We sell farm machinery through dealers to growers and spraying contractors, and they ask for a machine for wet, steep or small fields.
We need an agricultural crop spraying drone that two people can run from a pickup.

1. Carry 20 litres (20 kg) of spray liquid.
2. Hover for 9 minutes on one charge with a full tank.
3. If one drive fails, come down under control.
4. Fly planned passes 1.5 to 3 m above the crop and follow the ground.
5. Spray at least 4 L/min at 3 bar, with the droplets driven into the canopy and no dripping after shut-off. Growers keep their own flat fan tips: 15 mm flange, 8 mm across the flats.
6. Weigh no more than 31 kg with battery and empty tank.
7. Pack into 1,100 x 800 x 850 mm without tools.
8. Keep the belly at least 80 mm off the ground, as it lands on stubble.
9. Work outdoors in the wet at 0 to 40 °C, to IP54, and bear common herbicides and fungicides.
10. Tank and battery come out without tools and are exchanged within a minute.
11. A dealer changes propellers, landing gear, pumps and nozzles with hand tools. Most returns will be crash damage.
12. We plan 20,000 a year at a factory cost of 4,000 dollars, battery included.
13. The maker has moulding, die casting, machining, press work, tube work, sheet metal, welding, printing and electronics assembly, with outside suppliers for composites, rubber, extrusions, forgings, castings, motors, batteries and sensors.

The designer's answer:

**What has to be lifted**

I allow 29.6 kg for the machine with its battery; cables and hoses come on top, as items 2, 3 and 6 of the check show. With 20 kg of liquid it takes off at 49.6 kg, or 487 N. It needs thrust well above that for gusts and climbing, and enough left if a drive stops.

Four rotors of 838 mm at 132 N each give 528 N, only 1.08 times the weight, and losing one drops the machine. Six give 792 N, or 1.6 times. If one fails and its opposite is throttled back, the other four must give 487 / 4 = 122 N each, which leaves them 10 N each to steer with. Six discs also need less hover power than four, by the root of 4/6, or 18%. Eight would add two more motors, controllers and hinges to the cost. I choose six.

**Rotors and battery**

At 132 N a propeller takes 4.9 N m at 3,450 rpm. A direct-drive outer-rotor motor of 75 rpm/V gives 0.127 N m per ampere, so this takes 39 A against a 40 A rating. A gearbox would allow a smaller motor, but adds a wearing part to each arm. In hover each rotor carries 81 N at about 2,700 rpm.

Hover takes about 6.6 kW, or 127 A at 51.8 V. A 22 Ah pack holds 1,140 Wh, which lasts 10.3 minutes. One of 18 Ah would cost less and weigh 1.4 kg less, but would be flat after 8.8. The case reaches down to 43 mm above the rear brace.

Two 6001 bearings carry each shaft. The blades are moulded in glass-filled nylon and turn on shoulder screws, so they fold by hand. They are matched in pairs, so a broken one is changed with its partner.

**Liquid in the middle, arms at three heights**

The tank empties in flight, so it stands at the rotors' centre. Its middle is 8 mm from theirs, which shifts the trim by 200 N x 0.008 m = 1.6 N m. The battery stands behind it.

The four long arms reach up to 646 mm from their hinges and can't all fold at one height. The rear tubes lie at 503 mm and the front ones at 590 mm. The rear arms fold forward first, on hinges that lean 8 degrees, and the front arms fold back above them. Each turns 114 degrees and ends almost parallel to the centre line. Nose and tail arms fold down. In flight the nearest rotor axes are 854 mm apart, which leaves 16 mm between discs in plan.

**A hinge without play**

At a rear hinge the lift makes 132 N x 0.646 m = 85 N m. A loose pin would hammer itself looser, so the pin is left to guide the folding and to hold the knuckle against the sleeve's thrust. A threaded aluminium sleeve, 53 mm outside and 48 mm inside, slides over the joint and is screwed onto a cone. It has 4,780 mm³ of section modulus at the pin, so it sees 18 MPa. An O-ring drags in it against shaking loose; a vibration test must show whether it needs a catch too. A toggle clamp would be quicker, but would need adjusting as it wears.

The arm tubes are carbon, 38 x 35 mm. Where a rear tube leaves its knuckle it sees 132 N x 531 mm / 1,510 mm³ = 46 MPa. Aluminium tubes of that size would add about 0.4 kg in all.

**Frame and pods at this cost**

Carbon shells laid up by hand would be lighter, but 20,000 sets a year rule out that labour. Frame and front beam are four moulded shells of PA6-GF30 with 2.6 mm walls, bonded and screwed. At a side arm's root the moment is 132 N x 0.682 m = 90 N m. Over the 60 mm spigot this pries the shells apart with at least 1.5 kN, so an M5 bolt clamps both shells there. How the damp nylon bears this is still to be worked out.

The motor mounts are die-cast. The casting clamps the tube, carries the motor and takes heat from the controller through a soft pad. Motor bases and bells are cast too, and machined only at bores, hubs, seats and threads. The covers are moulded in ASA for sunlight.

**From tank to leaf**

The tank is blown in HDPE. A wide boom would spread the liquid outside the rotors' wash and would itself have to fold. Instead, short bars hang 268 mm under the four side arms, with two nozzles each, so the wash drives the droplets down.

Eight size 015 tips pass 0.59 L/min each at 3 bar, or 4.7 L/min, and empty the tank in 4.2 minutes. Four diaphragm pumps of 1.5 L/min, one for each side arm, cover that and plug straight into a four-channel flowmeter. A check valve behind each tip stops dripping. The wetted mouldings we make are PP or HDPE, and the valve seals are fluororubber.

Two self-sealing valves under the tank let it lift straight off. Its handle arches between its ends, for a finger gap of about 42 mm; with the 22 mm under a flat one, a full tank could slip from a gloved hand. The end at the filler stays low, clear of the cap. One latch holds the tank and two hold the battery.

**Legs and ground sensing**

The radar must see the ground, so it hangs from the front brace. Its lower face is 92 mm above the ground. Tank feet, valves and radar, one below the other, set the leg length. Legs, braces and skids are sawn aluminium tube in bolted nylon tees, so a bent tube is changed alone. Two satellite antennas on the shoulders give position and heading.

**Current, signals and hoses**

Two AWG2 leads run from the battery socket to a board in the rear frame, and an AWG4 trunk goes on to a second board in front. Each board feeds three arms, 138 A at their peak. Arm leads pass inside the hinges and tubes, with a grommet at each root. Apart from the battery's, sockets outside the housings are sealed M8. Hoses run under the arms in clips.

**Assembly and service**

The rear board, trunks and rear roots go into the lower frame shell before it is closed. The front beam, pump bracket and front board follow, then the landing gear. Knuckle, sleeve, tube, mount, motor, spray bar (on the side arms only) and propeller complete each arm. Pumps, radar and covers come next, then tank and battery.

A propeller comes off with four screws. A pump hangs on two screws and push-in ports. A nozzle body has one screw, and its cap turns off by hand.

**Check against the brief**

1. 20 litres, 20 kg: to be tested by filling. The tank holds an estimated 20.6 litres to the filler's lip, which leaves little room for foam.
2. Nine minutes' hover: to be tested. 1,140 Wh at 6.6 kW last 10.3 minutes with the pack run flat, or 9.9 at the 31.0 kg of item 6, so less than a tenth is left after nine. Flights must be planned on the 4.2 minutes of spraying.
3. One drive lost: to be tested. Four rotors must lift 49.6 kg, or 122 N each of their 132 N, and 125 N at the 31.0 kg of item 6. That is close, so full thrust must be measured. Steering on the remaining rotors is unproven: with nose and tail stopped, both front rotors turn one way and both rear ones the other, so pitching also yaws. A controller that gives up the heading must be worked out before release.
4. Passes and ground following: to be tested.
5. Spray: 4.7 L/min by the tips' rating, above 4, if the pumps hold 3 bar at the tips; that, drift and dripping are to be tested. The caps take the growers' tips.
6. Mass: to be tested, and likely to come out at the limit or just over it. My count of pieces comes to 29.6 kg, of which the battery takes 7.8. That is only 1.4 kg under 31, and it leaves out cables and hoses. By their lengths the 4 mm² wires weigh about 0.5 kg, the battery leads and trunks 0.5, thin cables and braid 0.2 and the hoses 0.2. That makes 31.0 kg, with the plugs still to come, so the first machine must be weighed. If it is too heavy, it could take a 20 Ah pack: that weighs 0.7 kg less, and its 1,036 Wh at 6.8 kW last 9.1 minutes run flat. As this leaves no reserve for item 2, lighter cells of the full 22 Ah must be sought first.
7. Packed size: height met at 772 of 850 mm, over the filler cap. Sleeves and blades turn by hand, without tools. The plan is an estimated 970 x 700 mm, to be tested.
8. Belly clearance: met, 92 mm under the radar, above 80.
9. IP54, heat and chemicals: to be tested. The motors miss IP54 as drawn: IP5X keeps out a 1 mm wire, and their cooling slots are about 15 mm wide. They must be closed and the motors cooled another way, or the buyer asked whether varnished windings will do. The hoses are polyurethane, which must be tried with the real chemicals.
10. Exchange within a minute: no tools needed; time to be tested.
11. Dealer repairs: met for the four items named. Motor and controller are soldered and potted together and must be changed as one unit. The hinge roots are bonded into frame and beam, which are bonded to each other, so a crash that breaks one costs the whole frame with its beam. With crashes behind most returns, that stays open: the roots must become replaceable, held without glue.
12. Cost: not costed; the parts list must be priced against the 4,000 dollars before tooling. The cost limit led to moulded shells, castings and a single battery.
13. Maker's processes: met by moulding, casting, machining, tube and sheet work, if the moulders can also blow the tank.

Other weak spots: folded arms only lie at their stops, so a 4 m webbing strap with a buckle must come in the box, to be drawn round them for transport. There is no stop button on board, as turning rotors would bar the way to it; instead the remote control needs a guarded stop key that cuts all six drives. Neither strap nor key is in the model yet. The arch of the tank's handle lies about 40 mm beside the tank's middle, so a full tank hangs some 10 degrees askew and needs a second hand to guide it in. As the pack empties, full thrust also fades: 3,450 rpm needs 46 V before winding losses. By then the tank should be empty; if it isn't, four rotors may not hold the machine, so the controller must order a landing earlier.

design.py (build123d, millimetres) builds the pieces and their assembly, and ends with product, the parts list, where each made piece names the folder of its shop programs. Its other words: bodies: what moves as one, the first standing still; joins: how the copies of a body hold; joints: a tree, each at 0 in the pose drawn; flexible: thin and springy; stops: copies that meet at the end of a range; order: each copy with the way it comes from, and how far; show: about six seconds of the product at work; carries: the load of its use; yearly: how many are made in a year; spec: the ratings, loads, sizes and flows of such a product; drives: what moves each axis; tools: tool points with their payload; balances: it walks, flies, swims or balances; harnesses: wires and cables with their ends, holds and runs, cut to length. Part 1 of 4:

FILE: design.py
"""Folding six-rotor crop sprayer with a 20 litre tank. The nose points to -y, the aircraft's left is +x."""
import functools
import math
from collections import defaultdict, namedtuple

from build123d import *


DRAFT, GATE_PAD = 1.5, 2
WALL, COVER_WALL, COVER_SEAT, CAST_WALL = 2.6, 2.0, 1.6, 2.2
M3_CLEAR, M4_CLEAR, M5_CLEAR = 3.4, 4.5, 5.5
PITCH, TAP_RUNOUT = {3: 0.5, 4: 0.7, 5: 0.8}, 3
PILOT_SMALL, PILOT_LARGE = 2.3, 3.4  # for thread-forming screws of 2.9 and 4.2
BOARD, WASHER, WASHER_M6 = 1.6, 1.0, 1.6
GASKET, GASKET_GAP, FOAM, FOAM_GAP, THERMAL_PAD, THERMAL_GAP = 1.5, 1.2, 3, 2, 1.25, 1  # free, and as the stops squeeze them

# Arms: the rotor's place, the height of the tube, its heading, hinge to rotor, the lean of the hinge about the tube,
# the fold, the hand of the rotor (1 is counter-clockwise from above) and the propeller's heading
Arm = namedtuple("Arm", "name x y z heading length lean fold hand prop")
FRAME_Z, END_ARM_Z, BEAM_Z = 503, 552, 590
SWEEP, FRONT_ARM, REAR_ARM, REAR_LEAN = 21, 621, 646, 8  # the lean takes the folded rear blades under the front hinges and their hoses
SIDE_FOLD, END_FOLD = 114, 90
NOSE = Arm("nose", 0, -688, END_ARM_Z, -90, 353, -90, END_FOLD, -1, 12)
FRONT_LEFT = Arm("front left", 820, -449, BEAM_Z, -SWEEP, FRONT_ARM, 0, SIDE_FOLD, 1, 84)
REAR_LEFT = Arm("rear left", 835, 449, FRAME_Z, SWEEP, REAR_ARM, 180 + REAR_LEAN, SIDE_FOLD, -1, 80)
TAIL = Arm("tail", 0, 700, END_ARM_Z, 90, 323, -90, END_FOLD, 1, 90)
REAR_RIGHT = Arm("rear right", -835, 449, FRAME_Z, 180 - SWEEP, REAR_ARM, -REAR_LEAN, SIDE_FOLD, -1, 106)
FRONT_RIGHT = Arm("front right", -820, -449, BEAM_Z, 180 + SWEEP, FRONT_ARM, 180, SIDE_FOLD, 1, 16)
ARMS = (NOSE, FRONT_LEFT, REAR_LEFT, TAIL, REAR_RIGHT, FRONT_RIGHT)
SIDE_ARMS = (FRONT_LEFT, REAR_LEFT, REAR_RIGHT, FRONT_RIGHT)
TUBE_D, TUBE_BORE = 38, 35

# Hinge: x runs out along the arm from the pin, and the arm folds toward +y
HINGE_D, HINGE_BORE, SLEEVE_BORE, SLEEVE_D, SLEEVE_COLLAR = 47.94, 30, 48, 53, 55
PIN_D, PIN_LENGTH, PIN_OFFSET, LOCK_PIN_D, PIN_PLAY, PIN_GRIP = 5, 43, 6, 4, 0.1, 0.02  # the pin has more play than the sleeve, which so takes the bending
ROOT_SEAT, ROOT_END, SPIGOT_D, ROOT_PIN, ROOT_BOLT_SEAT = -36, -96, 36, -46, 21
CONE_D, CONE_X, SLEEVE_MOUTH = 49.6, -28, ROOT_SEAT + 1  # the sleeve's mouth is screwed onto this cone of the root, and has no play there
GROOVE_X, GROOVE_D, GROOVE_WIDTH = -24, 44.8, 2.7  # for an O-ring 44 x 2, which drags in the sleeve so that it can't shake loose
SADDLES, END_PINS = (ROOT_PIN, -70, -92), {NOSE: 60, TAIL: 55}  # each pin reaches through both walls of its shell
TONGUE, FORK, TONGUE_REACH, EAR_REACH, CHEEK_X = 36, 36.1, 12, 9, 15
NOTCH_Y, NOTCH_X, STEP_RELIEF = 13, 28, 16  # the relief blunts the edges where a deep step meets the bore
FOLD_STOPS = {SIDE_FOLD: (15.75, -18), END_FOLD: (19.75, -7)}  # y and x of the step that stops the fold
THREAD_D, THREAD_PITCH, THREAD_FROM, TUBE_FROM = 45, 1.5, 28, 40
KNUCKLE_END, TUBE_PIN, TUBE_PIN_OFFSET, TUBE_PIN_LENGTH, SLEEVE_TRAVEL = 115, 95, 3, 40, 76.5  # the tube is bonded over twice its bore
GROMMET_X, GROMMET, GROMMET_SEAT, CABLE_Y, BUNDLE_D = -32, 6, 32, -5, 10.4

# Pod: the origin is on the motor's axis at the height of the tube, and x points away from the frame
POD_HEAD, POD_FLANK = (-62, 60, -58, 58, 48), 24
POD_TOP, POD_DEPTH, POD_TAPER, CLAMP_GAP = 22, 38, 18, 0.3
NECK_END, NECK_HALF, TUBE_TO, TUBE_PEG = -205, 25.5, -126, -167
CLAMP_SCREWS, LID_SCREWS = ([(x, y) for x in (-192, outer) for y in (-26, 26)] for outer in (-134, -118))
SHELL_SCREWS = LID_SCREWS[2:]
CLAMP_RIBS, CLAMP_PAD, SHELL_PAD, MOTOR_LIFT = (-179, -155, CLAMP_SCREWS[-1][0]), 7.5, 4.5, 3.5  # the cooling air enters under the lifted motor
BOWL_SCREWS, POD_EAR = [(0, -46), (0, 46)], 10.6
WIRE_WINDOW, PHASE_HOLE, PHASE_SLOT, PHASE_GROMMET = (-102, -84.5, -19.5, 19.5, 3), (-43.5, 0), (-7.5, 7.5, -12, 12, 6), 2
ESC_X, ESC_SIZE, ESC_HOLES = -142, (116, 41), [(-37, -16.5), (14.5, 14.5)]
LID, LID_HEIGHT, LID_WALL, LID_SLOPE, LID_EAR = (-204.2, -79, -24.6, 24.6, 6), 6.8, 1.6, 16, 6
LID_PAD, LID_PAD_HEIGHT = (-203, -136, -23.6, 23.6, 8), 8.8
POD_LAMP_Z, POD_LAMP_D, WHIP_HOLE, WHIP_THREAD = -17, 10, 8, 7

# Motor: z = 0 is its foot
MOTOR_SCREWS = [(x, y) for x in (-17.7, 17.7) for y in (-17.7, 17.7)]  # 50 mm circle
SHAFT_D, BEARING_D, BEARING_W, BEARING_Z, PRELOAD_GAP = 12, 28, 8, (1.5, 21), 1.5  # bearing 6001 C3; the lower outer ring floats on a wave washer
SHAFT_SEAT, HUB_SEAT, BEARING_SEAT = SHAFT_D + 0.01, SHAFT_D + 0.02, BEARING_D + 0.01  # m5, n6 and H7
STATOR_D, STATOR_BORE, STATOR_Z, STACK, TEETH, MAGNETS = 100, 70, 12, 15, 36, 42
BELL_D, RING_BORE, RING_Z, BELL_TOP, POST_TOP, BELL_SLOTS = 110, 106, (10, 30), 41, 49, 10
HUB_Z, SHAFT_HEAD, BASE_D, NUT_WELL = BEARING_Z[1] + BEARING_W, 16, 105, 4

# Propeller: 33 x 9 inch. Rows: radius, leading edge, trailing edge, thickness
PROP_D, PROP_PITCH, PIVOT, PIVOT_D = 838, 228.6, 36, 8
BLADE_ROOT, ROOT_THICK, CLAMP_PLATE, FRICTION_WASHER = 34, 7.4, 3, 1.6  # together 0.6 more than the bolt's shoulder, so that the nut sets the friction
CAMBER, INCIDENCE = 0.03, 4.4  # part of the chord; degrees above the 9 inch helix. Thick sections with little camber twist by less than a degree under load
THRUST = 132  # newtons at 3,450 rpm and 4.9 N m, with that twist
BLADE_ROWS = [(86, 22, -36, 5.4), (120, 25, -48, 5.4), (165, 24, -45, 5.4), (215, 21, -39, 5.3), (265, 18, -33, 4.9), (315, 15, -27, 4.3), (365, 12, -22, 3.5), (402, 9, -19, 2.7), (PROP_D / 2, 1, -16, 1.8)]
BLADE_KNOTS = [0, 0.12, 0.33, 0.56, 0.8, 1]
PROP_SCREWS = [(x, y) for x in (-11, 11) for y in (-11, 11)]
PROP_GAP, SPACER_HALF = ROOT_THICK + 2 * FRICTION_WASHER, 16

# Frame and front beam: half outlines as (x, y, corner radius); four bonded shells
FRAME = [(150, -165, 30), (186, -115, 40), (186, 238, 30), (33, 318, 10), (33, 380, 14)]
FRAME_UP, FRAME_DOWN = 25, 23
HUMP, HUMP_DRAFTS, HUMP_UP = [(180, 166, 30), (180, 233, 25), (29, 312, 10), (29, 375, 20)], [45, 6, 2, 2, 2, 6, 45, 36], 75
TANK_BAY, BATTERY_BAY = (-145.5, 145.5, -90.5, 78.5, 24), (-96, 96, 107, 213, 8)  # each guides with 1 mm of play
CROSS_MEMBER_Y, VENT_D = 95, 6.1
FRAME_TOWERS, TOWER_SEAT = [(28, -135), (171, 134), (122, 243), (76, 268)], 4.5
REAR_BOARD_Y, HATCH, HATCH_OPENING, HATCH_UP, HATCH_HEIGHT = 250, (-66, 66, 218, 282, 14), (-52, 52, 222, 278, 4), HUMP_UP + 1, 9
HATCH_SCREWS = [(x, REAR_BOARD_Y) for x in (-59, 59)]
TRUNK_X, TRUNK_SLOT, FEED_HOLE, KEEL_HOLE, FEED_HOLE_D = 174, (76, 124, -150, -120, 10), (0, -124), (0, -110), 20
KEEL_CABLES = {"feed": (4, 4.4), "video": (-4, 2.2)}  # x in the keel's grommet, and diameter
BEAM_BOLTS, BEAM_PAD, BEAM_RIB = [(x, y) for x in (62, 137) for y in (-114, -149)], 6.6, 22
SHOULDER_D, SHOULDER_Y, SHOULDER_UP, SHOULDER_DOWN = 54, (-254, -214, -106), 31, 60  # at the sleeve; front, crest and back on the centre line
DECK, DECK_UP, BEAM_DOWN = [(40, -228, 20), (158, -180, 20), (158, -100, 16)], 23, BEAM_Z - FRAME_Z - FRAME_UP
SNOUT_ROWS = [(-303, 27.5, -10), (-277, 33, -1), (-251, 45, 8), (-205, 84, 19)]  # y, half width, top
SNOUT_KNEE, SNOUT_SLOPE, SNOUT_EDGE, SNOUT_BELLY = -258, 21, 6, 24  # the shells' parting falls from the knee toward the nose
PLINTH_UP = 32
SHOULDER_TOWERS, DECK_TOWERS = [(128, -222), (84, -224)], [(79, -115)]  # screwed from below, and from under the top cover
TOP_COVER, TOP_COVER_HEIGHT = [(36, -249, 6), (50, -212, 4), (101, -212, 6), (101, -104, 6)], 6.5
TOP_PANEL, TOP_PANEL_HEIGHT, TOP_SLOPE = [(32, -245, 5), (72, -108, 5)], 15, 2  # the height is over the board's middle
TOP_OPENING, TOP_SCREWS = (-52, 52, -202, -122, 6), [(91, -130), (91, -202), (20, -236)]
FRONT_BOARD_Y, POWER_BOARD, POWER_HOLES, FRONT_POST, REAR_POST = -180, (104, 60), [(x, y) for x in (-47, 47) for y in (-23, 23)], 9, 27
AVIONICS_Y, AVIONICS_BOARD, AVIONICS_HOLES, AVIONICS_Z = -162, (96, 68), [(x, y) for x in (-43, 43) for y in (-29, 29)], 3.6
RADIO_AT, RADIO, RADIO_SCREWS = (-33, -126), (36, 14), [(x, -4) for x in (-14, 14)]
RADIO_SOCKETS = {"left": (7, -12), "right": (-7, -12), "link": (-7, 8), "video": (10, 8)}
SENSOR_AT, SENSOR_BLOCK, SENSOR_DAMPER, SENSOR_WEIGHT, SENSOR_BOARD = (32, -127), 30, 8, 6, (28, 28)
RTK_X, RTK_PAD, RTK_SCREW, RTK_LEAD, RTK_HEIGHT = -82, 33, 21, -102, 76  # along the front arm from its pin

# Tank: outlines across the aircraft, with y = 0 at the ledge that rests on the rails
TANK_Y, TANK_WALL, TANK_EDGE, TANK_BLEND = -6, 2.4, 25, 2.4
TANK_TOP, TANK_TOP_HALF = [(160, -70, 30), (160, 171, 28), (20, 181, 900), (-160, 163, 36), (-160, -70, 30)], 92
TANK_FLOOR, TANK_LATCH_X = -278, -36
TANK_FEET, TANK_FEET_HALF = [(36, -205, 12), (50, TANK_FLOOR + 0.5, 28), (140, TANK_FLOOR + 0.5, 28), (146, 60, 30)], 83.5
TANK_CATCH, TANK_CATCH_DEPTH = (TANK_LATCH_X - 22, TANK_LATCH_X + 22, 52, 94, 7), 8
HANDLE = [(-153, 120, 10), (-82, 120, 10), (-82, 214, 11), (-8, 219, 20), (18, 197.7, 14), (100, 191, 9), (100, 211, 9), (28, 218.5, 20), (0, 241, 20), (-97, 235, 22), (-116, 197, 20), (-151, 184, 30)]  # it arches over the fingers, and is low at the filler's cap
HANDLE_HALF, HANDLE_EDGE, HANDLE_BLEND = 29, 8, 7
MOUND_D, MOUND_FLARE, MOUND_DEPTH = 102, 16, 70  # it carries the filler's neck
FILLER, FILLER_TILT, FILLER_D, FILLER_BORE, FILLER_HEIGHT = (117, 196), 30, 90, 85.7, 22
FILLER_PITCH, CAP_BORE, CAP_DEPTH, CAP_SEAT = 6, 96, 20, FILLER_HEIGHT + 1.6
FILLER_CREST, CAP_CREST, FILLER_START, FLANK, CAP_LUGS = 95, 91, 8, 8, range(90, 400, 60)  # a buttress thread that engages 2 mm
OUTLET_X, OUTLET_Z, OUTLET_D, OUTLET_THREAD, OUTLET_BOSS = 94, 26, 25, 20, 12  # beside the mould's seam
SEAT_TURN, SEAT_SCREWS, SEAT_BARB, SEAT_BARB_RISE, SEAT_LEAD = 60, [(-6.5, -11.5), (6.5, 11.5)], 17, 25, (-14, -14, 12)

# Battery
BATTERY, BATTERY_DOWN, BATTERY_UP, BATTERY_SHOULDERS = (-95, 95, 108, 212, 9), 275, 52, (-134, 134, 108, 166, 9)
SOCKET_AT, SOCKET_BODY, SOCKET_BACK, SOCKET_SCREW = (-116, 135), (24, 40), 5, 27
SOCKET_BLADES = [5 * k - 17.5 for k in range(8)]  # four for each pole
LATCH_Y, LATCH_REACH, LATCH_SCREW, LATCH_FOOT, LATCH_HALF, LATCH_WALL = 137, 16, 8, 4.6, 15, 3
LATCH_BLADE, LATCH_HOOK, LATCH_STROKE = 2.4, 6, 6.5

# Landing gear and spray bars
LEG_D, SKID_D, GEAR_WALL, BAR_WALL = 24, 20, 1.5, 1.0
SKID_X, SKID_Z, LEG_TOP_X, SKID_ENDS, PAD = 245, 14, 161, (-255, 385), (38, 28, 52)
FRONT_LEG, REAR_LEG, BRACE_Z = ((SKID_X, -92), (LEG_TOP_X, -92)), ((SKID_X, 222), (LEG_TOP_X, 132)), 200  # foot and top
TEE_WALL, TEE_RUN, TEE_BRANCH, TEE_FLOOR, TEE_BOLT, TEE_PAD = 3.2, 23, 50, 16, 36, 16.3
SOCKET_FLOOR, SOCKET_DEPTH, SOCKET_BOLT, SOCKET_EAR, SOCKET_FLANGE, SOCKET_HALF = 8, 62, 48, 23, 4, 16.8
INSERT_D, INSERT_LENGTH, INSERT_BOSS = 6, 10, 13  # brass M5 inserts carry the leg sockets
STEM_X, STEM_TOP, STEM_BOLT, BAR_DROP, NOZZLE_X = -96, -22.5, -44, 268, (-268, 2)
BAR_INSET, BAR_SCREW, BAR_PLUG, BARB_Z, BARB_TIP, NOZZLE_FOOT, NOZZLE_D, NOZZLE_CAP = 9, 21, 31, 14.5, 22, -16, 18, (15, 9.6)
LUG_D, LUG_WIDTH, LUG_Z, LUG_SPAN, TIP_FLATS, FAN_SKEW = 3, 5, 6, 22, 8, 8  # the bayonet's lugs, from the cap's floor; the fans are skewed so that neighbours pass each other
TIP_FLANGE, TIP_NOSE, SEAT_BORE, SEAT_GASKET, SEAT_GAP = 2, 6, 12, 2.5, 2  # the gasket free, and as the bayonet squeezes it
HOSE_D, HOSE_DROP, CLIP_X, CLIP_WIDTH, HOSE_TEE = 8, 27, (130, 385), 8, (-18, 7, 17)  # the hose tee's middle, from its eye, and its arms
EYE_STEM, EYE_PEG, EYE_X, RAIL_X, RAIL_EYE_Y = 14, 6, -61, 160, 10
HOSE_TEE_INLET = (-11, HOSE_TEE[0] + HOSE_TEE[2], HOSE_TEE[1])

# Spray module: the web of the bracket stands across the aircraft in front of the pumps
WEB_Y, WEB_HALF, BRACKET, BRACKET_BEND, FLANGE_Y = -166, 107, 2.5, 3, -92  # the pumps hang on what the sockets' window leaves of its width
WEB_FOOT, WEB_CORNER = 360, 15
PUMP_X, PUMP_Z, PUMP_SCREWS = (-88, -30, 30, 88), 346, [(-11, 51), (11, 51)]
MODULE_Z, MODULE, CASE_DEPTH, NOSE_DEPTH = 467, [(62, -58, 10), (74, -30, 16), (74, 40, 8), (63, 55, 6)], 16, 86
NOSE_STEP, NOSE_STEP_Y, NOSE_BROW, NOSE_CHEEK = NOSE_DEPTH - 13, (-17, -5), (26, 32), (52, 40)  # the lamps' band lies behind the front; where brow and cheeks begin, and their slopes
BROW_NOTCH, BROW_FLOOR, CHIN_NOTCH, CHIN_FLOOR = (-47, 47, 29, 90, 4), 40, (-22, 22, -90, -27, 4), 48
GRILLE_TOP, GRILLE_DEPTH, GRILLE_SCREWS = 51, 26, [(x, 40) for x in (-36, 36)]
MODULE_EARS, CASE_SCREWS, STRIP = [(x, y) for x in (-80, 80) for y in (-8, 30)], [(-44, -42), (44, -42)], (-64, 64, -31, 1, 3)
SPRAY_BOARD, SPRAY_BOARD_Y, SPRAY_HOLES, SPRAY_POST = (122, 78), 6, [(-33, -34), (33, -34), (-54, 33), (54, 33)], 12
PANEL_PITCH, PANEL_ROWS, PANEL_THREAD, PANEL_NOSE = 22, (-22, -8), 10, 7  # sealed M8 sockets in two staggered rows
PANEL = {ref: (PANEL_PITCH * (k - (len(refs) - 1) / 2), y) for y, refs in zip(PANEL_ROWS, (("J2", "J3", "J1", "J4", "J5"), ("J8", "J7", "J10", "J6", "vent", "J9"))) for k, ref in enumerate(refs)}
PANEL_PINS = {"J1": 4, "J2": 4, "J3": 4, "J4": 4, "J5": 4, "J6": 5, "J7": 4, "J8": 3, "J9": 3, "J10": 3}
CAMERA_AT, CAMERA_D, CAMERA_DEPTH, CAMERA_BODY = -41, 12, 6, (-19, 19, -15, 13, 6)
SPOT_X, SPOT_AT, SPOT_D, SPOT_DEPTH, SPOT_BEZEL = 36, (42, -29), 9, 16, (-11, 11, -6.5, 6.5, 2.5)
PUMP_AXIS, PUMP_HEAD_D, PUMP_MOTOR_D, PUMP_HEIGHT, PUMP_LEAD = 30, 54, 46, 82, (0, 57, 40)
PUMP_INLET, INLET_TILT, PORT_D, PORT_DEPTH = (0, 40, -5), 40, 10, 11  # push-in ports for 10 mm stems
MANIFOLD_D, MANIFOLD_ENDS, MANIFOLD_NECK, MANIFOLD_BARB, MANIFOLD_BORE = 14, (-44, 44), 9, (-37, -25), 10
METER_Z, METER_SCREW, METER_LEAD, METER_CELL, METER_DEPTH = 374, 59, (0, 0, 4), 34, 34
METER_OUTLETS, METER_BARB = {"front": (PUMP_X[2], -25, 30), "rear": (PUMP_X[3], -11, 90)}, 28  # x, y and rise of the left barbs
RADAR_AT, RADAR_D, RADAR_HEIGHT, RADAR_PLATE, SADDLE_X, SADDLE_SCREW = (-48, -2), 132, 118, 3, 30, 16
RADAR_SCREWS = [(40, 0), (0, 40), (-40, 0), (0, -40)]

# Sockets and solder holes, each in its board's own frame
ESC_PADS, FINE_PITCH = {"J1": (46, 0), "J2": (53.2, 0), "J3": (49.5, -17.2), "J4": (47, 17.2)}, 3.6
POWER_SOCKETS = {"J1": (10, -21.5), "J2": (-20, -7), "J3": (26, 14), "J4": (0, 5.5), "J5": (-26, 14), "J6": (26, 25), "J7": (0, 16), "J8": (-26, 25), "J9": (-12, 25), "J10": (28, -21), "J11": (22, -6)}
ESC_WIRE_HOLES = {"J1": (3.2, (-6, 6)), "J2": (3.2, (-12, 0, 12))}  # diameter, and places along y
TERMINAL, LUG_PALM, LUG_LENGTH, BATTERY_LUG, TRUNK_LUG = 13, 2.5, 30, 11.5, 9.5  # the bolted terminals, and the lugs' barrels for AWG2 and AWG4
LUG_NECK, LUG_SLEEVE, LUG_SKIRT = 13, 0.8, 3  # a sleeve insulates each barrel from its palm to past its mouth, as it lies beside the other pole
TERMINAL_DRILL, TERMINAL_PINS = 1.5, [(2.54 * u, 2.54 * v) for u in range(-2, 3) for v in range(-2, 3)]
SMA_MOUTH = 9.7
AVIONICS_SOCKETS = {"J1": (28, -24), "J2": (26, 26), "J3": (-42, -6), "J4": (42, -6), "J5": (-14, 28), "J6": (-41, 10), "J7": (41, 10)}
SPRAY_SOCKETS = {**{ref: (PANEL[ref][0], PANEL[ref][1] - SPRAY_BOARD_Y) for ref in PANEL_PINS}, "J11": (0, -4), "J12": (-SPOT_X, 2), "J13": (SPOT_X, 2)}


# ---------------------------------------------------------------- shapes that many pieces use

def tan(degrees):
    return math.tan(math.radians(degrees))


def rect(x0, x1, y0, y1, r):
    return [(x0, y0, r), (x1, y0, r), (x1, y1, r), (x0, y1, r)]


def both_x(half):
    return [*half, *[(-p[0], *p[1:]) for p in half[::-1]]]


def both_y(half):
    return [*half, *[(p[0], -p[1], *p[2:]) for p in half[::-1]]]


def outline(corners, z=0.0, insets=None, shrink=0.0):
    """The arcs and lines round counter-clockwise corners (x, y, radius), with each side moved in by its inset."""
    insets = insets or [0] * len(corners)
    points, arcs = [Vector(x, y, z) for x, y, _ in corners], []
    for k, point in enumerate(points):
        a, b = (point - points[k - 1]).normalized(), (points[(k + 1) % len(points)] - point).normalized()
        turn, left_a, left_b = a.cross(b).Z, Vector(-a.Y, a.X), Vector(-b.Y, b.X)
        r = max(corners[k][2] - shrink, 0.4) if turn > 0 else -max(corners[k][2] + shrink, 0.4)
        centre = point + (b * (insets[k - 1] + r) - a * (insets[k] + r)) / turn
        arcs.append([centre - way * r for way in (left_a, (left_a + left_b).normalized(), left_b)])
    return [edge for k, arc in enumerate(arcs) for edge in (Edge.make_line(arcs[k - 1][2], arc[0]), Edge.make_three_point_arc(*arc))]


def flank(a, b):
    """The plane, cone or ruled face between two like edges."""
    if a.geom_type == GeomType.LINE:
        return Face(Wire.make_polygon([a @ 0, a @ 1, b @ 1, b @ 0]))
    shift, start, end = b.arc_center - a.arc_center, a @ 0 - a.arc_center, a @ 1 - a.arc_center
    if math.hypot(shift.X, shift.Y) > 1e-6:
        return Face.make_surface_from_curves(a, b)
    return Face.revolve(Edge.make_line(a @ 0, b @ 0), start.get_angle(end), Axis(a.arc_center, start.cross(end)))


def slab(corners, z0, z1, inset=0.0, draft=DRAFT, edge=0.0):
    """An outline raised from z0 to z1, leaning in by the draft (one, or one a side), its far edge rounded."""
    drafts = draft if isinstance(draft, list) else [draft] * len(corners)
    near, leans = [inset / math.cos(math.radians(d)) for d in drafts], [abs(z1 - z0) * tan(d) for d in drafts]
    foot, top = outline(corners, z0, near, inset), outline(corners, z1, [a + b for a, b in zip(near, leans)], inset + min(leans))
    solid = Solid(Shell([Face(Wire(foot)), Face(Wire(top)), *map(flank, foot, top)])).fix()
    return solid.fillet(edge, solid.edges().filter_by_position(Axis.Z, z1 - 0.01, z1 + 0.01)) if edge > 0 else solid


def peg(x, y, z0, z1, d, draft=1.0):
    """A round post or core pin, d across at z0; it narrows toward z1 by the draft, or widens if that is negative."""
    at, length = Plane((x, y, z0), z_dir=(0, 0, z1 - z0)), abs(z1 - z0)
    return Solid.make_cone(d / 2, d / 2 - length * tan(draft), length, at) if draft else Solid.make_cylinder(d / 2, length, at)


def pilot(x, y, z0, z1, d=PILOT_SMALL):
    """The cored hole of a thread-forming screw, which enters at z0."""
    return peg(x, y, z0, z1, d + 0.1, 0.55)


def rod(start, way, d, length):
    return Solid.make_cylinder(d / 2, length, Plane(start, z_dir=way))


def block(x0, x1, y0, y1, z0, z1):
    return Solid.make_box(x1 - x0, y1 - y0, z1 - z0, Plane((x0, y0, z0)))


def turned(profile, axis=Axis.Z):
    """A profile of (diameter, place along the axis), revolved."""
    out = Vector(0, 1, 0) if axis == Axis.X else Vector(1, 0, 0)
    return Solid.revolve(Face(Wire.make_polygon([out * (d / 2) + axis.direction * s for d, s in profile])), 360, axis)


def rib(x, half, z_root, z_tip, thick, draft=0.6):
    """A wall across y at x."""
    return slab(rect(x - thick / 2, x + thick / 2, -half, half, thick / 3), z_root, z_tip, draft=draft)


def half_space(side):
    return block(-500, 500, -500, 500, *sorted((0, side * 200)))


def pod_place(arm):
    return Pos(arm.x, arm.y, arm.z) * Rot(Z=arm.heading)


def stub_place(arm):
    """An arm's pin, level, seen from the parting of its shells."""
    return Pos(arm.x, arm.y) * Rot(Z=arm.heading) * Pos(-arm.length, 0)


def hinge_place(arm):
    return Pos(Z=arm.z) * stub_place(arm) * Rot(X=arm.lean)


def at(place, *point):
    return (place * Pos(*point)).position


def way(place, *direction):
    return (at(place, *direction) - place.position).normalized()


def leg_ends(leg, side):
    (foot_x, foot_y), (top_x, top_y) = leg
    return Vector(side * foot_x, foot_y, SKID_Z), Vector(side * top_x, top_y, FRAME_Z - FRAME_DOWN)


def leg_lean(leg):
    foot, top = leg_ends(leg, 1)
    return (top - foot).get_angle(Vector(0, 0, 1))


def leg_places(leg, side):
    """Where a leg's foot tee, brace tee and socket lie. A tee's run is its x, its bolts lie along its z; a socket's ears lie along its y."""
    foot, top = leg_ends(leg, side)
    up = (top - foot).normalized()
    knee, ears = foot + up * ((BRACE_Z - SKID_Z) / up.Z), Vector(0, 0, 1).cross(up).normalized()
    return (Location(Plane(foot, (0, -1, 0), Vector(0, -1, 0).cross(up))), Location(Plane(knee, up, up.cross(Vector(-side, 0, 0)))), Location(Plane(top, ears.cross(up), up)))


def leg_screws():
    return [at(leg_places(leg, side)[2], 0, y, 0) for leg in (FRONT_LEG, REAR_LEG) for side in (1, -1) for y in (-SOCKET_EAR, SOCKET_EAR)]


Drilling = namedtuple("Drilling", "start way d depth")


def cross_hole(place, d, length=60):
    """A drilled hole along the z of a place, through all that lies about it."""
    return Drilling(at(place, 0, 0, length / 2), way(place, 0, 0, -1), d, length)


def tap_drilling(hole):
    """The tap drill goes on past the thread."""
    return hole._replace(d=hole.d - PITCH[hole.d], depth=hole.depth + TAP_RUNOUT)


def drill(holes, drilled=True):
    if drilled:
        add([rod(*hole) for hole in holes], mode=Mode.SUBTRACT)


def remove(*solids):
    add(list(solids), mode=Mode.SUBTRACT)


# ---------------------------------------------------------------- frame

def seat_place(arm, side):
    """The face on which an arm's root and sleeve seat; it has draft toward the side, or none where a slide forms it."""
    return stub_place(arm) * Pos(ROOT_SEAT, 0) * Rot(Y=-0.6 * side)


def past_stub(arm, side, inset):
    return seat_place(arm, side) * block(-1.2 * inset, 60, -45, 45, -90, 90)


def root_spigot(arm, parting):
    return Pos(Z=-parting) * hinge_place(arm) * rod((ROOT_END - 1, 0, 0), (1, 0, 0), SPIGOT_D + 0.1, ROOT_SEAT - ROOT_END + 3)


def end_slide(arm, parting):
    """The side core that forms the flat seat of the nose or tail root, and its holes."""
    return root_spigot(arm, parting) + stub_place(arm) * block(ROOT_SEAT, 40, -45, 45, -90, 90)


def root_pin_holes(parting, side, *arms):
    """For a side root's bolt or an end root's pin. Each is drilled from both ends; these are the ends on one side of the parting."""
    places = [(arm, Pos(Z=-parting) * hinge_place(arm) * Pos(ROOT_PIN, PIN_OFFSET) * Rot(X=turn) * Pos(Z=22)) for arm in arms for turn in (0, 180)]
    return [cross_hole(place, M5_CLEAR if arm in SIDE_ARMS else LOCK_PIN_D, 26) for arm, place in places if place.position.Z * side > 0]


def bolt_seat(arm, side):
    """Where the head or the nut of the bolt bears that clamps both shells on a side arm's root; z points out of the shell."""
    seats = [Pos(Z=-arm.z) * hinge_place(arm) * Pos(ROOT_PIN, PIN_OFFSET) * Rot(X=turn) * Pos(Z=ROOT_BOLT_SEAT) for turn in (0, 180)]
    return max(seats, key=lambda seat: side * seat.position.Z)


def bolt_pocket(arm, side):
    seat = bolt_seat(arm, side)
    x, y, z = seat.position
    return peg(x, y, z - 2 * side, 40 * side, 11 if side > 0 else 13.4, -0.6) & seat * half_space(1)


def saddles(arm, side, depth):
    """The ribs in which a side arm's root is bedded, and the boss of its bolt."""
    x, y, _ = bolt_seat(arm, side).position
    return [*[stub_place(arm) * rib(along, 46, side * depth, 0, 3.4) for along in SADDLES], peg(x, y, 13 * side, side * depth, 16 if side > 0 else 17.6, -0.6)]


def eye_places(arm):
    """The eyes that lead an arm's hose under its shell, seen from the parting; the hose runs along x."""
    if arm.y < 0:
        return [stub_place(arm) * Pos(EYE_X, 0, -40)]
    return [Pos(math.copysign(RAIL_X, arm.x), RAIL_EYE_Y, -FRAME_DOWN - 7) * Rot(Z=90), stub_place(arm) * Pos(EYE_X, 0, -35)]


def eye_holes(*arms):
    return [Drilling(place.position, (0, 0, 1), EYE_PEG, EYE_STEM) for arm in arms for place in eye_places(arm)]


def sprue_hole(side):
    """A frame shell's sprue is drilled out of the cross member: a drain below, and the seat of a vent above."""
    return Drilling((0, CROSS_MEMBER_Y, side * (HUMP_UP + 2)), (0, 0, -side), VENT_D, HUMP_UP - 12)


def bulkheads(arm, z_root, z_tip):
    """The walls through which the nose or tail root is pushed."""
    return [stub_place(arm) * rib(x, 62, z_root, z_tip, 3.8) for x in SADDLES[1:]]


def towers(spots, side):
    """Hollow towers in which two shells are screwed together: their bodies and their holes. The lower one's tip locates the upper one."""
    if side > 0:
        return ([peg(x, y, 0, 80, 14.5, -0.6) for x, y in spots],
                [h for x, y in spots for h in (peg(x, y, TOWER_SEAT, 90, 9.4, -0.6), peg(x, y, 0, 1.2, 11), peg(x, y, 5, 0, 4.7))])
    return ([peg(x, y, 1.2, -70, 10, -0.6) for x, y in spots],
            [h for x, y in spots for h in (peg(x, y, -12, -80, 5.8, -0.6), pilot(x, y, 2, -13, PILOT_LARGE))])


def board_posts(board_y, floor, high):
    """Their bodies and holes; tall ones are cored from outside."""
    spots, top, tall = [(x, board_y + y) for x, y in POWER_HOLES], floor + high, high > 12
    return ([peg(x, y, top, floor - 1, 6.8 if tall else 6.2, -2.5 if tall else -1) for x, y in spots],
            [pilot(x, y, top, top - 9) for x, y in spots] + [peg(x, y, top - 11, floor - 4, 3.8, -2) for x, y in spots if tall])


@functools.cache
def frame_skin(side, inset=0.0):
    """The ring of the frame above or below its parting; with an inset, the room inside it."""
    height = (FRAME_UP if side > 0 else FRAME_DOWN) - inset
    stub = turned([(0, -135), (26 - 2 * inset, -135), (57 - 2 * inset, -76), (53 - 2 * inset, -30), (0, -30)], Axis.X) & half_space(side)
    with BuildPart() as skin:
        add(slab(both_x(FRAME), 0, side * height, inset, edge=9 - inset))
        if side > 0:
            add(slab(both_x(HUMP), 0, HUMP_UP - inset, inset, HUMP_DRAFTS, 12 - inset))
            add(slab(rect(*HATCH), HATCH_UP - inset, HUMP_UP - 12, inset, -DRAFT))
        for arm in (REAR_LEFT, REAR_RIGHT):
            add(stub_place(arm) * stub)
            remove(past_stub(arm, side, inset))
        remove(past_stub(TAIL, side if inset or side < 0 else 0, inset))
        remove(*[slab(rect(*bay), 0, side * 90, -inset, -DRAFT) for bay in (TANK_BAY, BATTERY_BAY)])
        if side > 0 and not inset:
            remove(slab(rect(*TANK_BAY), FRAME_UP - 2.4, FRAME_UP + 1, 0, -45))  # lead-in for the tank
    return skin.part


def latch_places():
    """On the deck, one at each of the battery's shoulders and one behind the tank; x points away from what they hold."""
    off = LATCH_REACH + 0.3
    return [*[Pos(side * (BATTERY_SHOULDERS[1] + off), LATCH_Y) * Rot(Z=90 - 90 * side) for side in (1, -1)], Pos(TANK_LATCH_X, TANK_Y + TANK_TOP_HALF + off) * Rot(Z=90)]


def deck_screws():
    """Thread-forming screws in the rear deck: the battery socket's and the latches'."""
    return ([(SOCKET_AT[0], SOCKET_AT[1] + y) for y in (-SOCKET_SCREW, SOCKET_SCREW)],
            [tuple(at(place, 0, y, 0))[:2] for place in latch_places() for y in (-LATCH_SCREW, LATCH_SCREW)])


def make_frame_upper(drilled=True):
    bodies, holes = towers(both_x(FRAME_TOWERS), 1)
    socket_screws, latch_screws = deck_screws()
    small = [(*p, FRAME_UP) for p in socket_screws] + [(*p, HATCH_UP) for p in HATCH_SCREWS]
    inside = [*bodies, *saddles(REAR_LEFT, 1, 45), *saddles(REAR_RIGHT, 1, 45), *bulkheads(TAIL, HUMP_UP, 24), *[peg(x, y, FRAME_UP - 12, FRAME_UP, 9.4, -1) for x, y in latch_screws],
              *[peg(x, y, 0, FRAME_UP, 11.5, -0.6) for x, y in both_x(BEAM_BOLTS)], *[peg(x, y, z - 10, z, 6.4, -1) for x, y, z in small]]
    with BuildPart() as shell:
        add(frame_skin(1))
        remove(frame_skin(1, WALL).cut(*inside))
        remove(*holes, *[pilot(x, y, z, z - 11) for x, y, z in small])
        remove(*[pilot(x, y, FRAME_UP, FRAME_UP - 13, PILOT_LARGE) for x, y in latch_screws])
        remove(*[peg(x, y, 0, FRAME_UP, M5_CLEAR, -0.6) for x, y in both_x(BEAM_BOLTS)], bolt_pocket(REAR_LEFT, 1), bolt_pocket(REAR_RIGHT, 1))
        slot = slab(rect(*TRUNK_SLOT), FRAME_UP + 1, FRAME_UP - 5)
        remove(slot, slot.mirror(Plane.YZ), peg(*FEED_HOLE, FRAME_UP + 1, FRAME_UP - 5, FEED_HOLE_D))
        remove(slab(rect(*HATCH_OPENING), HATCH_UP + 1, HATCH_UP - 5))
        remove(Pos(*SOCKET_AT) * slab(rect(-SOCKET_BODY[0] / 2, SOCKET_BODY[0] / 2, -SOCKET_BODY[1] / 2, SOCKET_BODY[1] / 2, 2), FRAME_UP + 1, FRAME_UP - 5, -0.4))
        remove(*[root_spigot(arm, FRAME_Z) for arm in (REAR_LEFT, TAIL, REAR_RIGHT)])
        drill([sprue_hole(1), *root_pin_holes(FRAME_Z, 1, REAR_LEFT, TAIL, REAR_RIGHT)], drilled)
    return shell.part


def make_frame_lower(drilled=True):
    bodies, holes = towers(both_x(FRAME_TOWERS), -1)
    posts, pilots = board_posts(REAR_BOARD_Y, WALL - FRAME_DOWN, REAR_POST)
    inside = [*bodies, *posts, *saddles(REAR_LEFT, -1, 32), *saddles(REAR_RIGHT, -1, 32), *[peg(x, RAIL_EYE_Y, 6 - FRAME_DOWN, -FRAME_DOWN, 9.4, -1) for x in (-RAIL_X, RAIL_X)],
              *[peg(x, y, 0, -FRAME_DOWN, 11.5, -0.6) for x, y in both_x(BEAM_BOLTS)], *[peg(p.X, p.Y, INSERT_LENGTH + 5 - FRAME_DOWN, -FRAME_DOWN, INSERT_BOSS, -0.6) for p in leg_screws()]]
    with BuildPart() as shell:
        add([frame_skin(-1), *[peg(p.X, p.Y, -FRAME_DOWN, 6 - FRAME_DOWN, INSERT_BOSS - 1, -3) for p in leg_screws()]])  # flat seats for the leg sockets
        remove(frame_skin(-1, WALL).cut(*inside))
        add([body & half_space(1) for body in bodies + posts])
        remove(*holes, *pilots, *[peg(p.X, p.Y, -FRAME_DOWN, INSERT_LENGTH + 3 - FRAME_DOWN, INSERT_D, 0.55) for p in leg_screws()])
        remove(*[peg(x, y, 0, -FRAME_DOWN, M5_CLEAR, -0.6) for x, y in both_x(BEAM_BOLTS)], peg(*KEEL_HOLE, -FRAME_DOWN - 1, 5 - FRAME_DOWN, FEED_HOLE_D))
        remove(*[hollow for arm in (REAR_LEFT, REAR_RIGHT) for hollow in (root_spigot(arm, FRAME_Z), bolt_pocket(arm, -1))])
        remove(*[peg(x, RAIL_EYE_Y, -FRAME_DOWN, 7 - FRAME_DOWN, EYE_PEG - 0.6) for x in (-RAIL_X, RAIL_X)])
        drill([sprue_hole(-1), *eye_holes(REAR_LEFT, REAR_RIGHT), *root_pin_holes(FRAME_Z, -1, REAR_LEFT, REAR_RIGHT)], drilled)
    return shell.part


def arch(start, end, height, reaches):
    """A section on the line from start to end: a quarter ellipse from each end, and a flat between them if they don't meet. It leans in by the draft."""
    along, up = (end - start).normalized(), Vector(0, 0, height)
    lean, crests = along * abs(height) * tan(DRAFT), [start + along * reaches[0] + up, end - along * reaches[1] + up]
    quarters = [Edge.make_bezier(*points, weights=[1, math.sqrt(0.5), 1]) for points in ((start, start + up + lean, crests[0]), (crests[1], end + up - lean, end))]
    flat = [Edge.make_line(*crests)] if (crests[1] - crests[0]).length > 0.01 else []
    return Wire([quarters[0], *flat, quarters[1], Edge.make_line(end, start)])


def shoulder(side, inset):
    """Half of a cone that grows from the left front sleeve to the centre line."""
    (front, crest, back), r = SHOULDER_Y, SHOULDER_D / 2 - inset
    height = side * ((SHOULDER_UP if side > 0 else SHOULDER_DOWN) - inset)
    middle = arch(Vector(0, front + inset), Vector(0, back - inset), height, (crest - front - inset, back - crest - inset))
    mouth = arch(*[at(stub_place(FRONT_LEFT), ROOT_SEAT + 2, y, 0) for y in (-r, r)], side * r, (r, r))
    return Solid.make_loft([middle, mouth], ruled=True)


def beam_half(side):
    """All above or below the beam's parting."""
    profile = [(200, 0), (SNOUT_KNEE, 0), (SNOUT_KNEE - 100, -100 * tan(SNOUT_SLOPE)), (SNOUT_KNEE - 100, side * 200), (200, side * 200)]
    return Solid.extrude(Face(Wire.make_polygon([(-400, y, z) for y, z in profile])), (800, 0, 0))


def snout(side, inset):
    """It flares from the nose sleeve into both shoulders: round below, with a flat top that slopes. Its room ends one wall short of the belly's step."""
    sections = []
    for y, half, top in SNOUT_ROWS:
        base, r = (y - SNOUT_KNEE) * tan(SNOUT_SLOPE) - 14 * side, (SNOUT_EDGE if side > 0 else SNOUT_BELLY) - inset
        tip, half = (top if side > 0 else -BEAM_DOWN - 2) - side * inset, half - 1.1 * inset
        corners = [(half, base, 1), (half - abs(tip - base) * tan(DRAFT), tip, r)][::side]
        sections.append(Plane.XZ.offset(-y) * Wire(outline(both_x(corners))))
    return Solid.make_loft(sections).split(Plane.XZ.offset(inset - SNOUT_ROWS[-1][0])) & beam_half(side)


@functools.cache
def beam_skin(side, inset=0.0):
    """The front beam with its two shoulders and its snout, above or below its parting; with an inset, the room inside it."""
    cone = shoulder(side, inset)
    with BuildPart() as skin:
        add([cone, cone.mirror(Plane.YZ)])
        add(slab(both_x(DECK), 0, side * ((DECK_UP if side > 0 else BEAM_DOWN) - inset), inset, edge=7 - inset))
        add(snout(side, inset))
        if side > 0:
            add(slab(both_x(TOP_COVER), 0, PLINTH_UP - inset, inset - 2, edge=1.2))
            add([stub_place(arm) * peg(RTK_X, 0, 0, RTK_PAD - inset, 57 - 2 * inset, 2) for arm in (FRONT_LEFT, FRONT_RIGHT)])
        remove(past_stub(FRONT_LEFT, side, inset), past_stub(FRONT_RIGHT, side, inset), past_stub(NOSE, side if inset or side > 0 else 0, inset + 0.2 * (side > 0)))
    return skin.part


def rtk_screws():
    return [at(stub_place(arm), RTK_X, y, RTK_PAD) for arm in (FRONT_LEFT, FRONT_RIGHT) for y in (-RTK_SCREW, RTK_SCREW)]


def make_beam_upper(drilled=True):
    bodies, holes = towers(both_x(DECK_TOWERS), 1)
    bodies += [peg(x, y, 0, 40, 9.4, -0.6) for x, y in both_x(SHOULDER_TOWERS)]
    holes += [pilot(x, y, 0, 23, PILOT_LARGE) for x, y in both_x(SHOULDER_TOWERS)]
    small = [tuple(p) for p in rtk_screws()] + [(x, y, PLINTH_UP) for x, y in both_x(TOP_SCREWS)]
    inside = [*bodies, *saddles(FRONT_LEFT, 1, 36), *saddles(FRONT_RIGHT, 1, 36), *[peg(x, y, z - 10, z, 6.4, -1) for x, y, z in small]]
    with BuildPart() as shell:
        add(beam_skin(1))
        remove(beam_skin(1, WALL).cut(*inside))
        remove(*holes, *[pilot(x, y, z, z - 11) for x, y, z in small])
        remove(slab(rect(*TOP_OPENING), PLINTH_UP + 1, PLINTH_UP - 5))
        for arm in (FRONT_LEFT, FRONT_RIGHT):
            remove(root_spigot(arm, BEAM_Z), bolt_pocket(arm, 1), stub_place(arm) * peg(RTK_LEAD, 0, RTK_PAD + 1, RTK_PAD - 5, 10))
        drill(root_pin_holes(BEAM_Z, 1, FRONT_LEFT, FRONT_RIGHT), drilled)
    return shell.part


def beam_ribs():
    """A pad under each bolt, and twin ribs that lead its pull into the walls: fore and aft at the inner bolts, across at the outer front ones."""
    (inner, _), (outer, front), top = BEAM_BOLTS[0], BEAM_BOLTS[-1], BEAM_RIB - BEAM_DOWN
    ribs = [place * rib(offset, half, -BEAM_DOWN, top, 3) for side in (1, -1) for offset in (-6.8, 6.8)
            for place, half in ((Pos(side * inner, FRONT_BOARD_Y), 82), (Pos(side * (outer + 6), front) * Rot(Z=90), 14))]
    return [*ribs, *[peg(x, y, BEAM_PAD - BEAM_DOWN, -BEAM_DOWN, 13, -1) for x, y in both_x(BEAM_BOLTS)]]


def sensor_outline():
    half = SENSOR_BLOCK / 2
    return rect(-half, half, -half, half, 3)


def sensor_kerb():
    """It locates the damper of the inertial sensors on the beam's floor."""
    floor = WALL - BEAM_DOWN
    return Pos(*SENSOR_AT) * (slab(sensor_outline(), floor - 1, floor + 1.5, -2) - slab(sensor_outline(), floor - 1, floor + 2, -0.3, -DRAFT))


def make_beam_lower(drilled=True):
    bodies, holes = towers(both_x(DECK_TOWERS), -1)
    wells = [peg(x, y, 0, -BEAM_DOWN, 14, -0.6) for x, y in both_x(SHOULDER_TOWERS)]
    holes += [hole for x, y in both_x(SHOULDER_TOWERS) for hole in (peg(x, y, -TOWER_SEAT, -70, 8.8, -0.6), peg(x, y, -5, 0, 4.7))]
    posts, pilots = board_posts(FRONT_BOARD_Y, WALL - BEAM_DOWN, FRONT_POST)
    inside = [*bodies, *wells, *posts, *saddles(FRONT_LEFT, -1, BEAM_DOWN), *saddles(FRONT_RIGHT, -1, BEAM_DOWN), *bulkheads(NOSE, -BEAM_DOWN, -8), *beam_ribs(), sensor_kerb(),
              *[Pos(*RADIO_AT) * peg(x, y, WALL + FRONT_POST - BEAM_DOWN, -BEAM_DOWN, 6.2, -1) for x, y in RADIO_SCREWS]]
    pilots += [Pos(*RADIO_AT, WALL - BEAM_DOWN) * pilot(x, y, FRONT_POST, 0) for x, y in RADIO_SCREWS]
    with BuildPart() as shell:
        add(beam_skin(-1))
        remove(beam_skin(-1, WALL).cut(*inside))
        add([body & half_space(1) for body in bodies])
        remove(*holes, *pilots, *[peg(x, y, -BEAM_DOWN, BEAM_PAD + 1 - BEAM_DOWN, M5_CLEAR + 0.3) for x, y in both_x(BEAM_BOLTS)])
        slot = slab(rect(*TRUNK_SLOT), -BEAM_DOWN - 1, 5 - BEAM_DOWN)
        remove(slot, slot.mirror(Plane.YZ), peg(*FEED_HOLE, -BEAM_DOWN - 1, 5 - BEAM_DOWN, FEED_HOLE_D))
        remove(*[root_spigot(arm, BEAM_Z) for arm in (FRONT_LEFT, NOSE, FRONT_RIGHT)], bolt_pocket(FRONT_LEFT, -1), bolt_pocket(FRONT_RIGHT, -1))
        drill(eye_holes(FRONT_LEFT, FRONT_RIGHT) + root_pin_holes(BEAM_Z, -1, FRONT_LEFT, NOSE, FRONT_RIGHT), drilled)
    return shell.part


def gate_pad(y):
    """It stands out from a cover's rim, and keeps the gate's scar off the gasket."""
    return slab(rect(-6, 6, y - 1.2, y + GATE_PAD, 1), 0, 1.6)


def cover(skin, screws, posts=()):
    """Its rim presses a foam gasket until the stops round the screws seat."""
    inside = [*[peg(x, y, 0, 30, 10.5, -1) for x, y in screws], *[peg(x, y, z, 30, 6, -1) for x, y, z in posts]]
    with BuildPart() as part:
        add(skin(0))
        remove(skin(COVER_WALL).cut(*inside))
        add(gate_pad(part.part.bounding_box().max.Y))
        add([peg(x, y, 0, -FOAM_GAP, 7.4) for x, y in screws])
        remove(*[h for x, y in screws for h in (peg(x, y, COVER_SEAT, 30, 6, -1), peg(x, y, 3, -FOAM_GAP, M3_CLEAR))], *[pilot(x, y, z, z + 8.6) for x, y, z in posts])
    return part.part


def cover_gasket(corners, opening, screws):
    with BuildPart() as gasket:
        add(slab(corners, 0, FOAM, draft=0))
        remove(slab(rect(*opening), 0, FOAM, draft=0), *[peg(x, y, 0, FOAM, 7.5, 0) for x, y in screws])
    return gasket.part


def top_cover_skin(inset):
    """Two flat wings, and between them a raised panel that narrows and falls toward the nose."""
    fall = Pos(0, AVIONICS_Y, TOP_PANEL_HEIGHT - inset) * Rot(X=TOP_SLOPE) * half_space(1)
    with BuildPart() as skin:
        add(slab(both_x(TOP_PANEL), 1, TOP_PANEL_HEIGHT + 4, inset, 4))
        remove(fall)
        fillet([edge for edge in skin.edges() if edge.bounding_box().min.Z > 2], 3 - inset)
        add(slab(both_x(TOP_COVER), 0, TOP_COVER_HEIGHT - inset, inset, 3, 2.8 - inset))
    return skin.part


def make_top_cover():
    return cover(top_cover_skin, both_x(TOP_SCREWS), [(x, AVIONICS_Y + y, AVIONICS_Z) for x, y in AVIONICS_HOLES])


def make_top_gasket():
    return cover_gasket(both_x(TOP_COVER), TOP_OPENING, both_x(TOP_SCREWS))


def make_rear_hatch():
    return cover(lambda inset: slab(rect(*HATCH), 0, HATCH_HEIGHT - inset, inset, edge=4 - inset), HATCH_SCREWS)


def make_hatch_gasket():
    return cover_gasket(rect(*HATCH), HATCH_OPENING, HATCH_SCREWS)


def latch_holes():
    return [cross_hole(Pos(0, 1.5, z) * Rot(X=-90), M4_CLEAR, 10) for z in (-LATCH_SCREW, LATCH_SCREW)]

def make_latch(drilled=True):
    """A foot, a springy blade, and a guard that stops it; y is up. The hook has a lead-in above and a square face below."""
    x, top = -LATCH_REACH, BATTERY_UP + 0.2
    back = x + LATCH_BLADE
    guard = back + LATCH_STROKE
    profile = [(x, 0, 1), (LATCH_FOOT, 0, 0.6), (LATCH_FOOT, LATCH_WALL, 0.6), (guard + WALL, LATCH_WALL, 0.4), (guard + WALL, top, 1), (guard, top, 1), (guard, LATCH_WALL, 1), (back, LATCH_WALL, 1.8),
               (back, top + 20, 0.8), (x + 0.5, top + 20, 0.8), (x, top + 12, 4), (x - LATCH_HOOK, top + 1.6, 0.6), (x - LATCH_HOOK, top, 0.5), (x, top, 0.4)]
    with BuildPart() as latch:
        add([slab(profile, 0, side * LATCH_HALF, draft=0.55) for side in (1, -1)])
        add([slab([(guard + 1, 1, 0.5), (LATCH_FOOT - 0.5, 1, 0.5), (guard + 1, top, 0.5)], 0, side * 1.2) for side in (1, -1)])  # gusset
        remove(*[peg(x - 0.6, top + 3.8, 0, side * LATCH_HALF, 2.4, -0.55) for side in (1, -1)])  # cores out the hook
        drill(latch_holes(), drilled)
    return latch.part


def make_keel_grommet():
    """It shuts the keel round two cables, and a knife cut to each hole lets it go on after them. z = 0 is the keel's underside."""
    with BuildPart() as grommet:
        add(turned([(0, -2), (24, -2), (24, 0), (FEED_HOLE_D + 0.4, 0), (FEED_HOLE_D + 0.4, 3), (FEED_HOLE_D - 1, 4), (0, 4)]))
        remove(*[peg(x, 0, -2, 4, d, 0) for x, d in KEEL_CABLES.values()])
    return grommet.part


def make_sensor_damper():
    """Soft foam, adhesive on both faces. Under the weight it swings at about 25 Hz, half the rotors' speed and a quarter of the blades' beat."""
    return plate(sensor_outline(), [], SENSOR_DAMPER)


def make_sensor_weight():
    with BuildPart() as weight:
        Box(SENSOR_BLOCK, SENSOR_BLOCK, SENSOR_WEIGHT)
    return weight.part


# ---------------------------------------------------------------- hinges

def root_profile():
    return [(HINGE_BORE + 2, ROOT_END), (SPIGOT_D - 1.6, ROOT_END), (SPIGOT_D, ROOT_END + 0.8), (SPIGOT_D, ROOT_SEAT), (CONE_D, ROOT_SEAT), (CONE_D, SLEEVE_MOUTH), (SLEEVE_BORE, CONE_X), (HINGE_D, CONE_X + 0.25),
            (HINGE_D, EAR_REACH - 1), (HINGE_D - 2, EAR_REACH), (GROMMET_SEAT, EAR_REACH), (GROMMET_SEAT, GROMMET_X), (HINGE_BORE, GROMMET_X), (HINGE_BORE, ROOT_END + 1)]


def root_holes(fold):
    running = PIN_D + PIN_PLAY
    return [cross_hole(Pos(0, PIN_OFFSET), running, 52), cross_hole(Pos(ROOT_PIN, PIN_OFFSET), running if fold == SIDE_FOLD else LOCK_PIN_D - PIN_GRIP, 42)]


def hinge_root(fold):
    step_y, step_x = FOLD_STOPS[fold]
    with BuildPart() as root:
        add(turned(root_profile(), Axis.X))
        remove(block(-TONGUE_REACH, 20, -30, step_y, -FORK / 2, FORK / 2), block(step_x, 20, step_y, 30, -FORK / 2, FORK / 2))
        if step_x < -TONGUE_REACH:
            remove(block(step_x, 0, 0, 30, -STEP_RELIEF / 2, STEP_RELIEF / 2))
        remove(Pos(GROOVE_X - GROOVE_WIDTH / 2, 0) * Rot(Y=90) * ring(GROOVE_D, SLEEVE_D, GROOVE_WIDTH))
        drill(root_holes(fold))
    return root.part


def make_side_root():
    return hinge_root(SIDE_FOLD)


def make_end_root():
    return hinge_root(END_FOLD)


def knuckle_profile():
    spigot = TUBE_BORE - 0.1
    return [(HINGE_BORE, -TONGUE_REACH), (HINGE_D - 1, -TONGUE_REACH), (HINGE_D, 0.5 - TONGUE_REACH), (HINGE_D, THREAD_FROM - 2), (THREAD_D, THREAD_FROM - 0.5), (THREAD_D, TUBE_FROM - 1),
            (THREAD_D - 2, TUBE_FROM), (spigot, TUBE_FROM), (spigot, KNUCKLE_END - 0.6), (spigot - 1.2, KNUCKLE_END), (HINGE_BORE + 2, KNUCKLE_END), (HINGE_BORE, KNUCKLE_END - 1)]


def tube_pin_place():
    """The pin lies where a side arm's lift doesn't stress the tube, and leaves room for the plugs to pass."""
    return Pos(TUBE_PIN, 0, TUBE_PIN_OFFSET) * Rot(X=90)


def knuckle_holes():
    return [cross_hole(Pos(0, PIN_OFFSET), PIN_D - PIN_GRIP, 42), cross_hole(tube_pin_place(), LOCK_PIN_D - PIN_GRIP, 42)]


def make_knuckle():
    with BuildPart() as knuckle:
        add(turned(knuckle_profile(), Axis.X))
        remove(block(-20, CHEEK_X, -30, 30, TONGUE / 2, 30), block(-20, CHEEK_X, -30, 30, -30, -TONGUE / 2))
        remove(block(-20, NOTCH_X, NOTCH_Y, 30, -30, 30))
        remove(block(-20, -EAR_REACH, PIN_OFFSET, 30, -30, 30))
        drill(knuckle_holes())
    return knuckle.part


def sleeve_profiles():
    """Outside and inside, each from the mouth to the threaded end."""
    return ([(SLEEVE_D - 1, SLEEVE_MOUTH), (SLEEVE_D, SLEEVE_MOUTH + 0.5), (SLEEVE_D, 19), (SLEEVE_COLLAR, 22), (SLEEVE_COLLAR, 31), (THREAD_D + 4, TUBE_FROM)],
            [(CONE_D, SLEEVE_MOUTH), (SLEEVE_BORE, CONE_X), (SLEEVE_BORE, THREAD_FROM + 2.5), (THREAD_D, THREAD_FROM + 2.5), (THREAD_D, TUBE_FROM)])


def make_lock_sleeve():
    outside, inside = sleeve_profiles()
    with BuildPart() as sleeve:
        add(turned(outside + inside[::-1], Axis.X))
    return sleeve.part


def make_arm_grommet():
    """It shuts the frame against spray, also when the arm is folded. A knife cut lets it open round the laid leads."""
    with BuildPart() as grommet:
        with BuildSketch():
            Circle(GROMMET_SEAT / 2 + 0.25)
            with Locations((0, CABLE_Y)):
                Circle(BUNDLE_D / 2, mode=Mode.SUBTRACT)
        extrude(amount=GROMMET)
    return grommet.part


def make_hose_eye():
    """Its stem, along y, is bonded into a hole of the shell."""
    with BuildPart() as eye:
        add([peg(0, 0, 0, side * CLIP_WIDTH / 2, HOSE_D + 4.2) for side in (1, -1)])
        add(turned([(0, 0), (EYE_PEG - 0.1, 0), (EYE_PEG - 0.1, EYE_STEM - 1), (EYE_PEG - 1, EYE_STEM - 0.2), (0, EYE_STEM)], Axis.Y))
        remove(*[peg(0, 0, 0, side * CLIP_WIDTH / 2, HOSE_D, -1) for side in (1, -1)])
        remove(*[peg(0, y, side * EYE_PEG, side * 0.7, 2.4) for y in (7, 10.6) for side in (1, -1)])  # pockets keep the stem's walls even
    return eye.part


def make_hose_clip():
    """A ring that is bonded to the arm, with an eye for the hose."""
    with BuildPart() as clip:
        add([peg(0, 0, 0, CLIP_WIDTH, TUBE_D + 4.4, 0.6), peg(HOSE_DROP, 0, 0, CLIP_WIDTH, HOSE_D + 4.2, 0.6), slab(rect(15, HOSE_DROP, -1.5, 1.5, 1), 0, CLIP_WIDTH, draft=0.6)])
        remove(peg(0, 0, 0, CLIP_WIDTH, TUBE_D + 0.05, -0.6), peg(HOSE_DROP, 0, 0, CLIP_WIDTH, HOSE_D, -0.6))
    return clip.part


# ---------------------------------------------------------------- pods

def esc_screws():
    return [(ESC_X + x, y) for x, y in ESC_HOLES]


def esc_leads():
    """Where each wire leaves the controller board, and its diameter."""
    return ([(ESC_PADS[ref][0], ESC_PADS[ref][1] + y, 4.9) for ref, (_, row) in ESC_WIRE_HOLES.items() for y in row]
            + [(ESC_PADS[ref][0] + FINE_PITCH * (k - (pins - 1) / 2), ESC_PADS[ref][1], 1.4) for ref, pins in (("J3", 4), ("J4", 2)) for k in range(pins)])


def mount_holes():
    """The tapped holes: M4 through for the lid and from below for cap and shell, M3 for the controller."""
    return [*[Drilling((x, y, POD_TOP + GASKET_GAP), (0, 0, -1), 4, POD_TOP + GASKET_GAP) for x, y in LID_SCREWS], *[Drilling((x, y, 0), (0, 0, 1), 4, 11) for x, y in CLAMP_SCREWS[2:]],
            *[Drilling((x, y, POD_TOP + THERMAL_GAP), (0, 0, -1), 3, 7) for x, y in esc_screws()]]
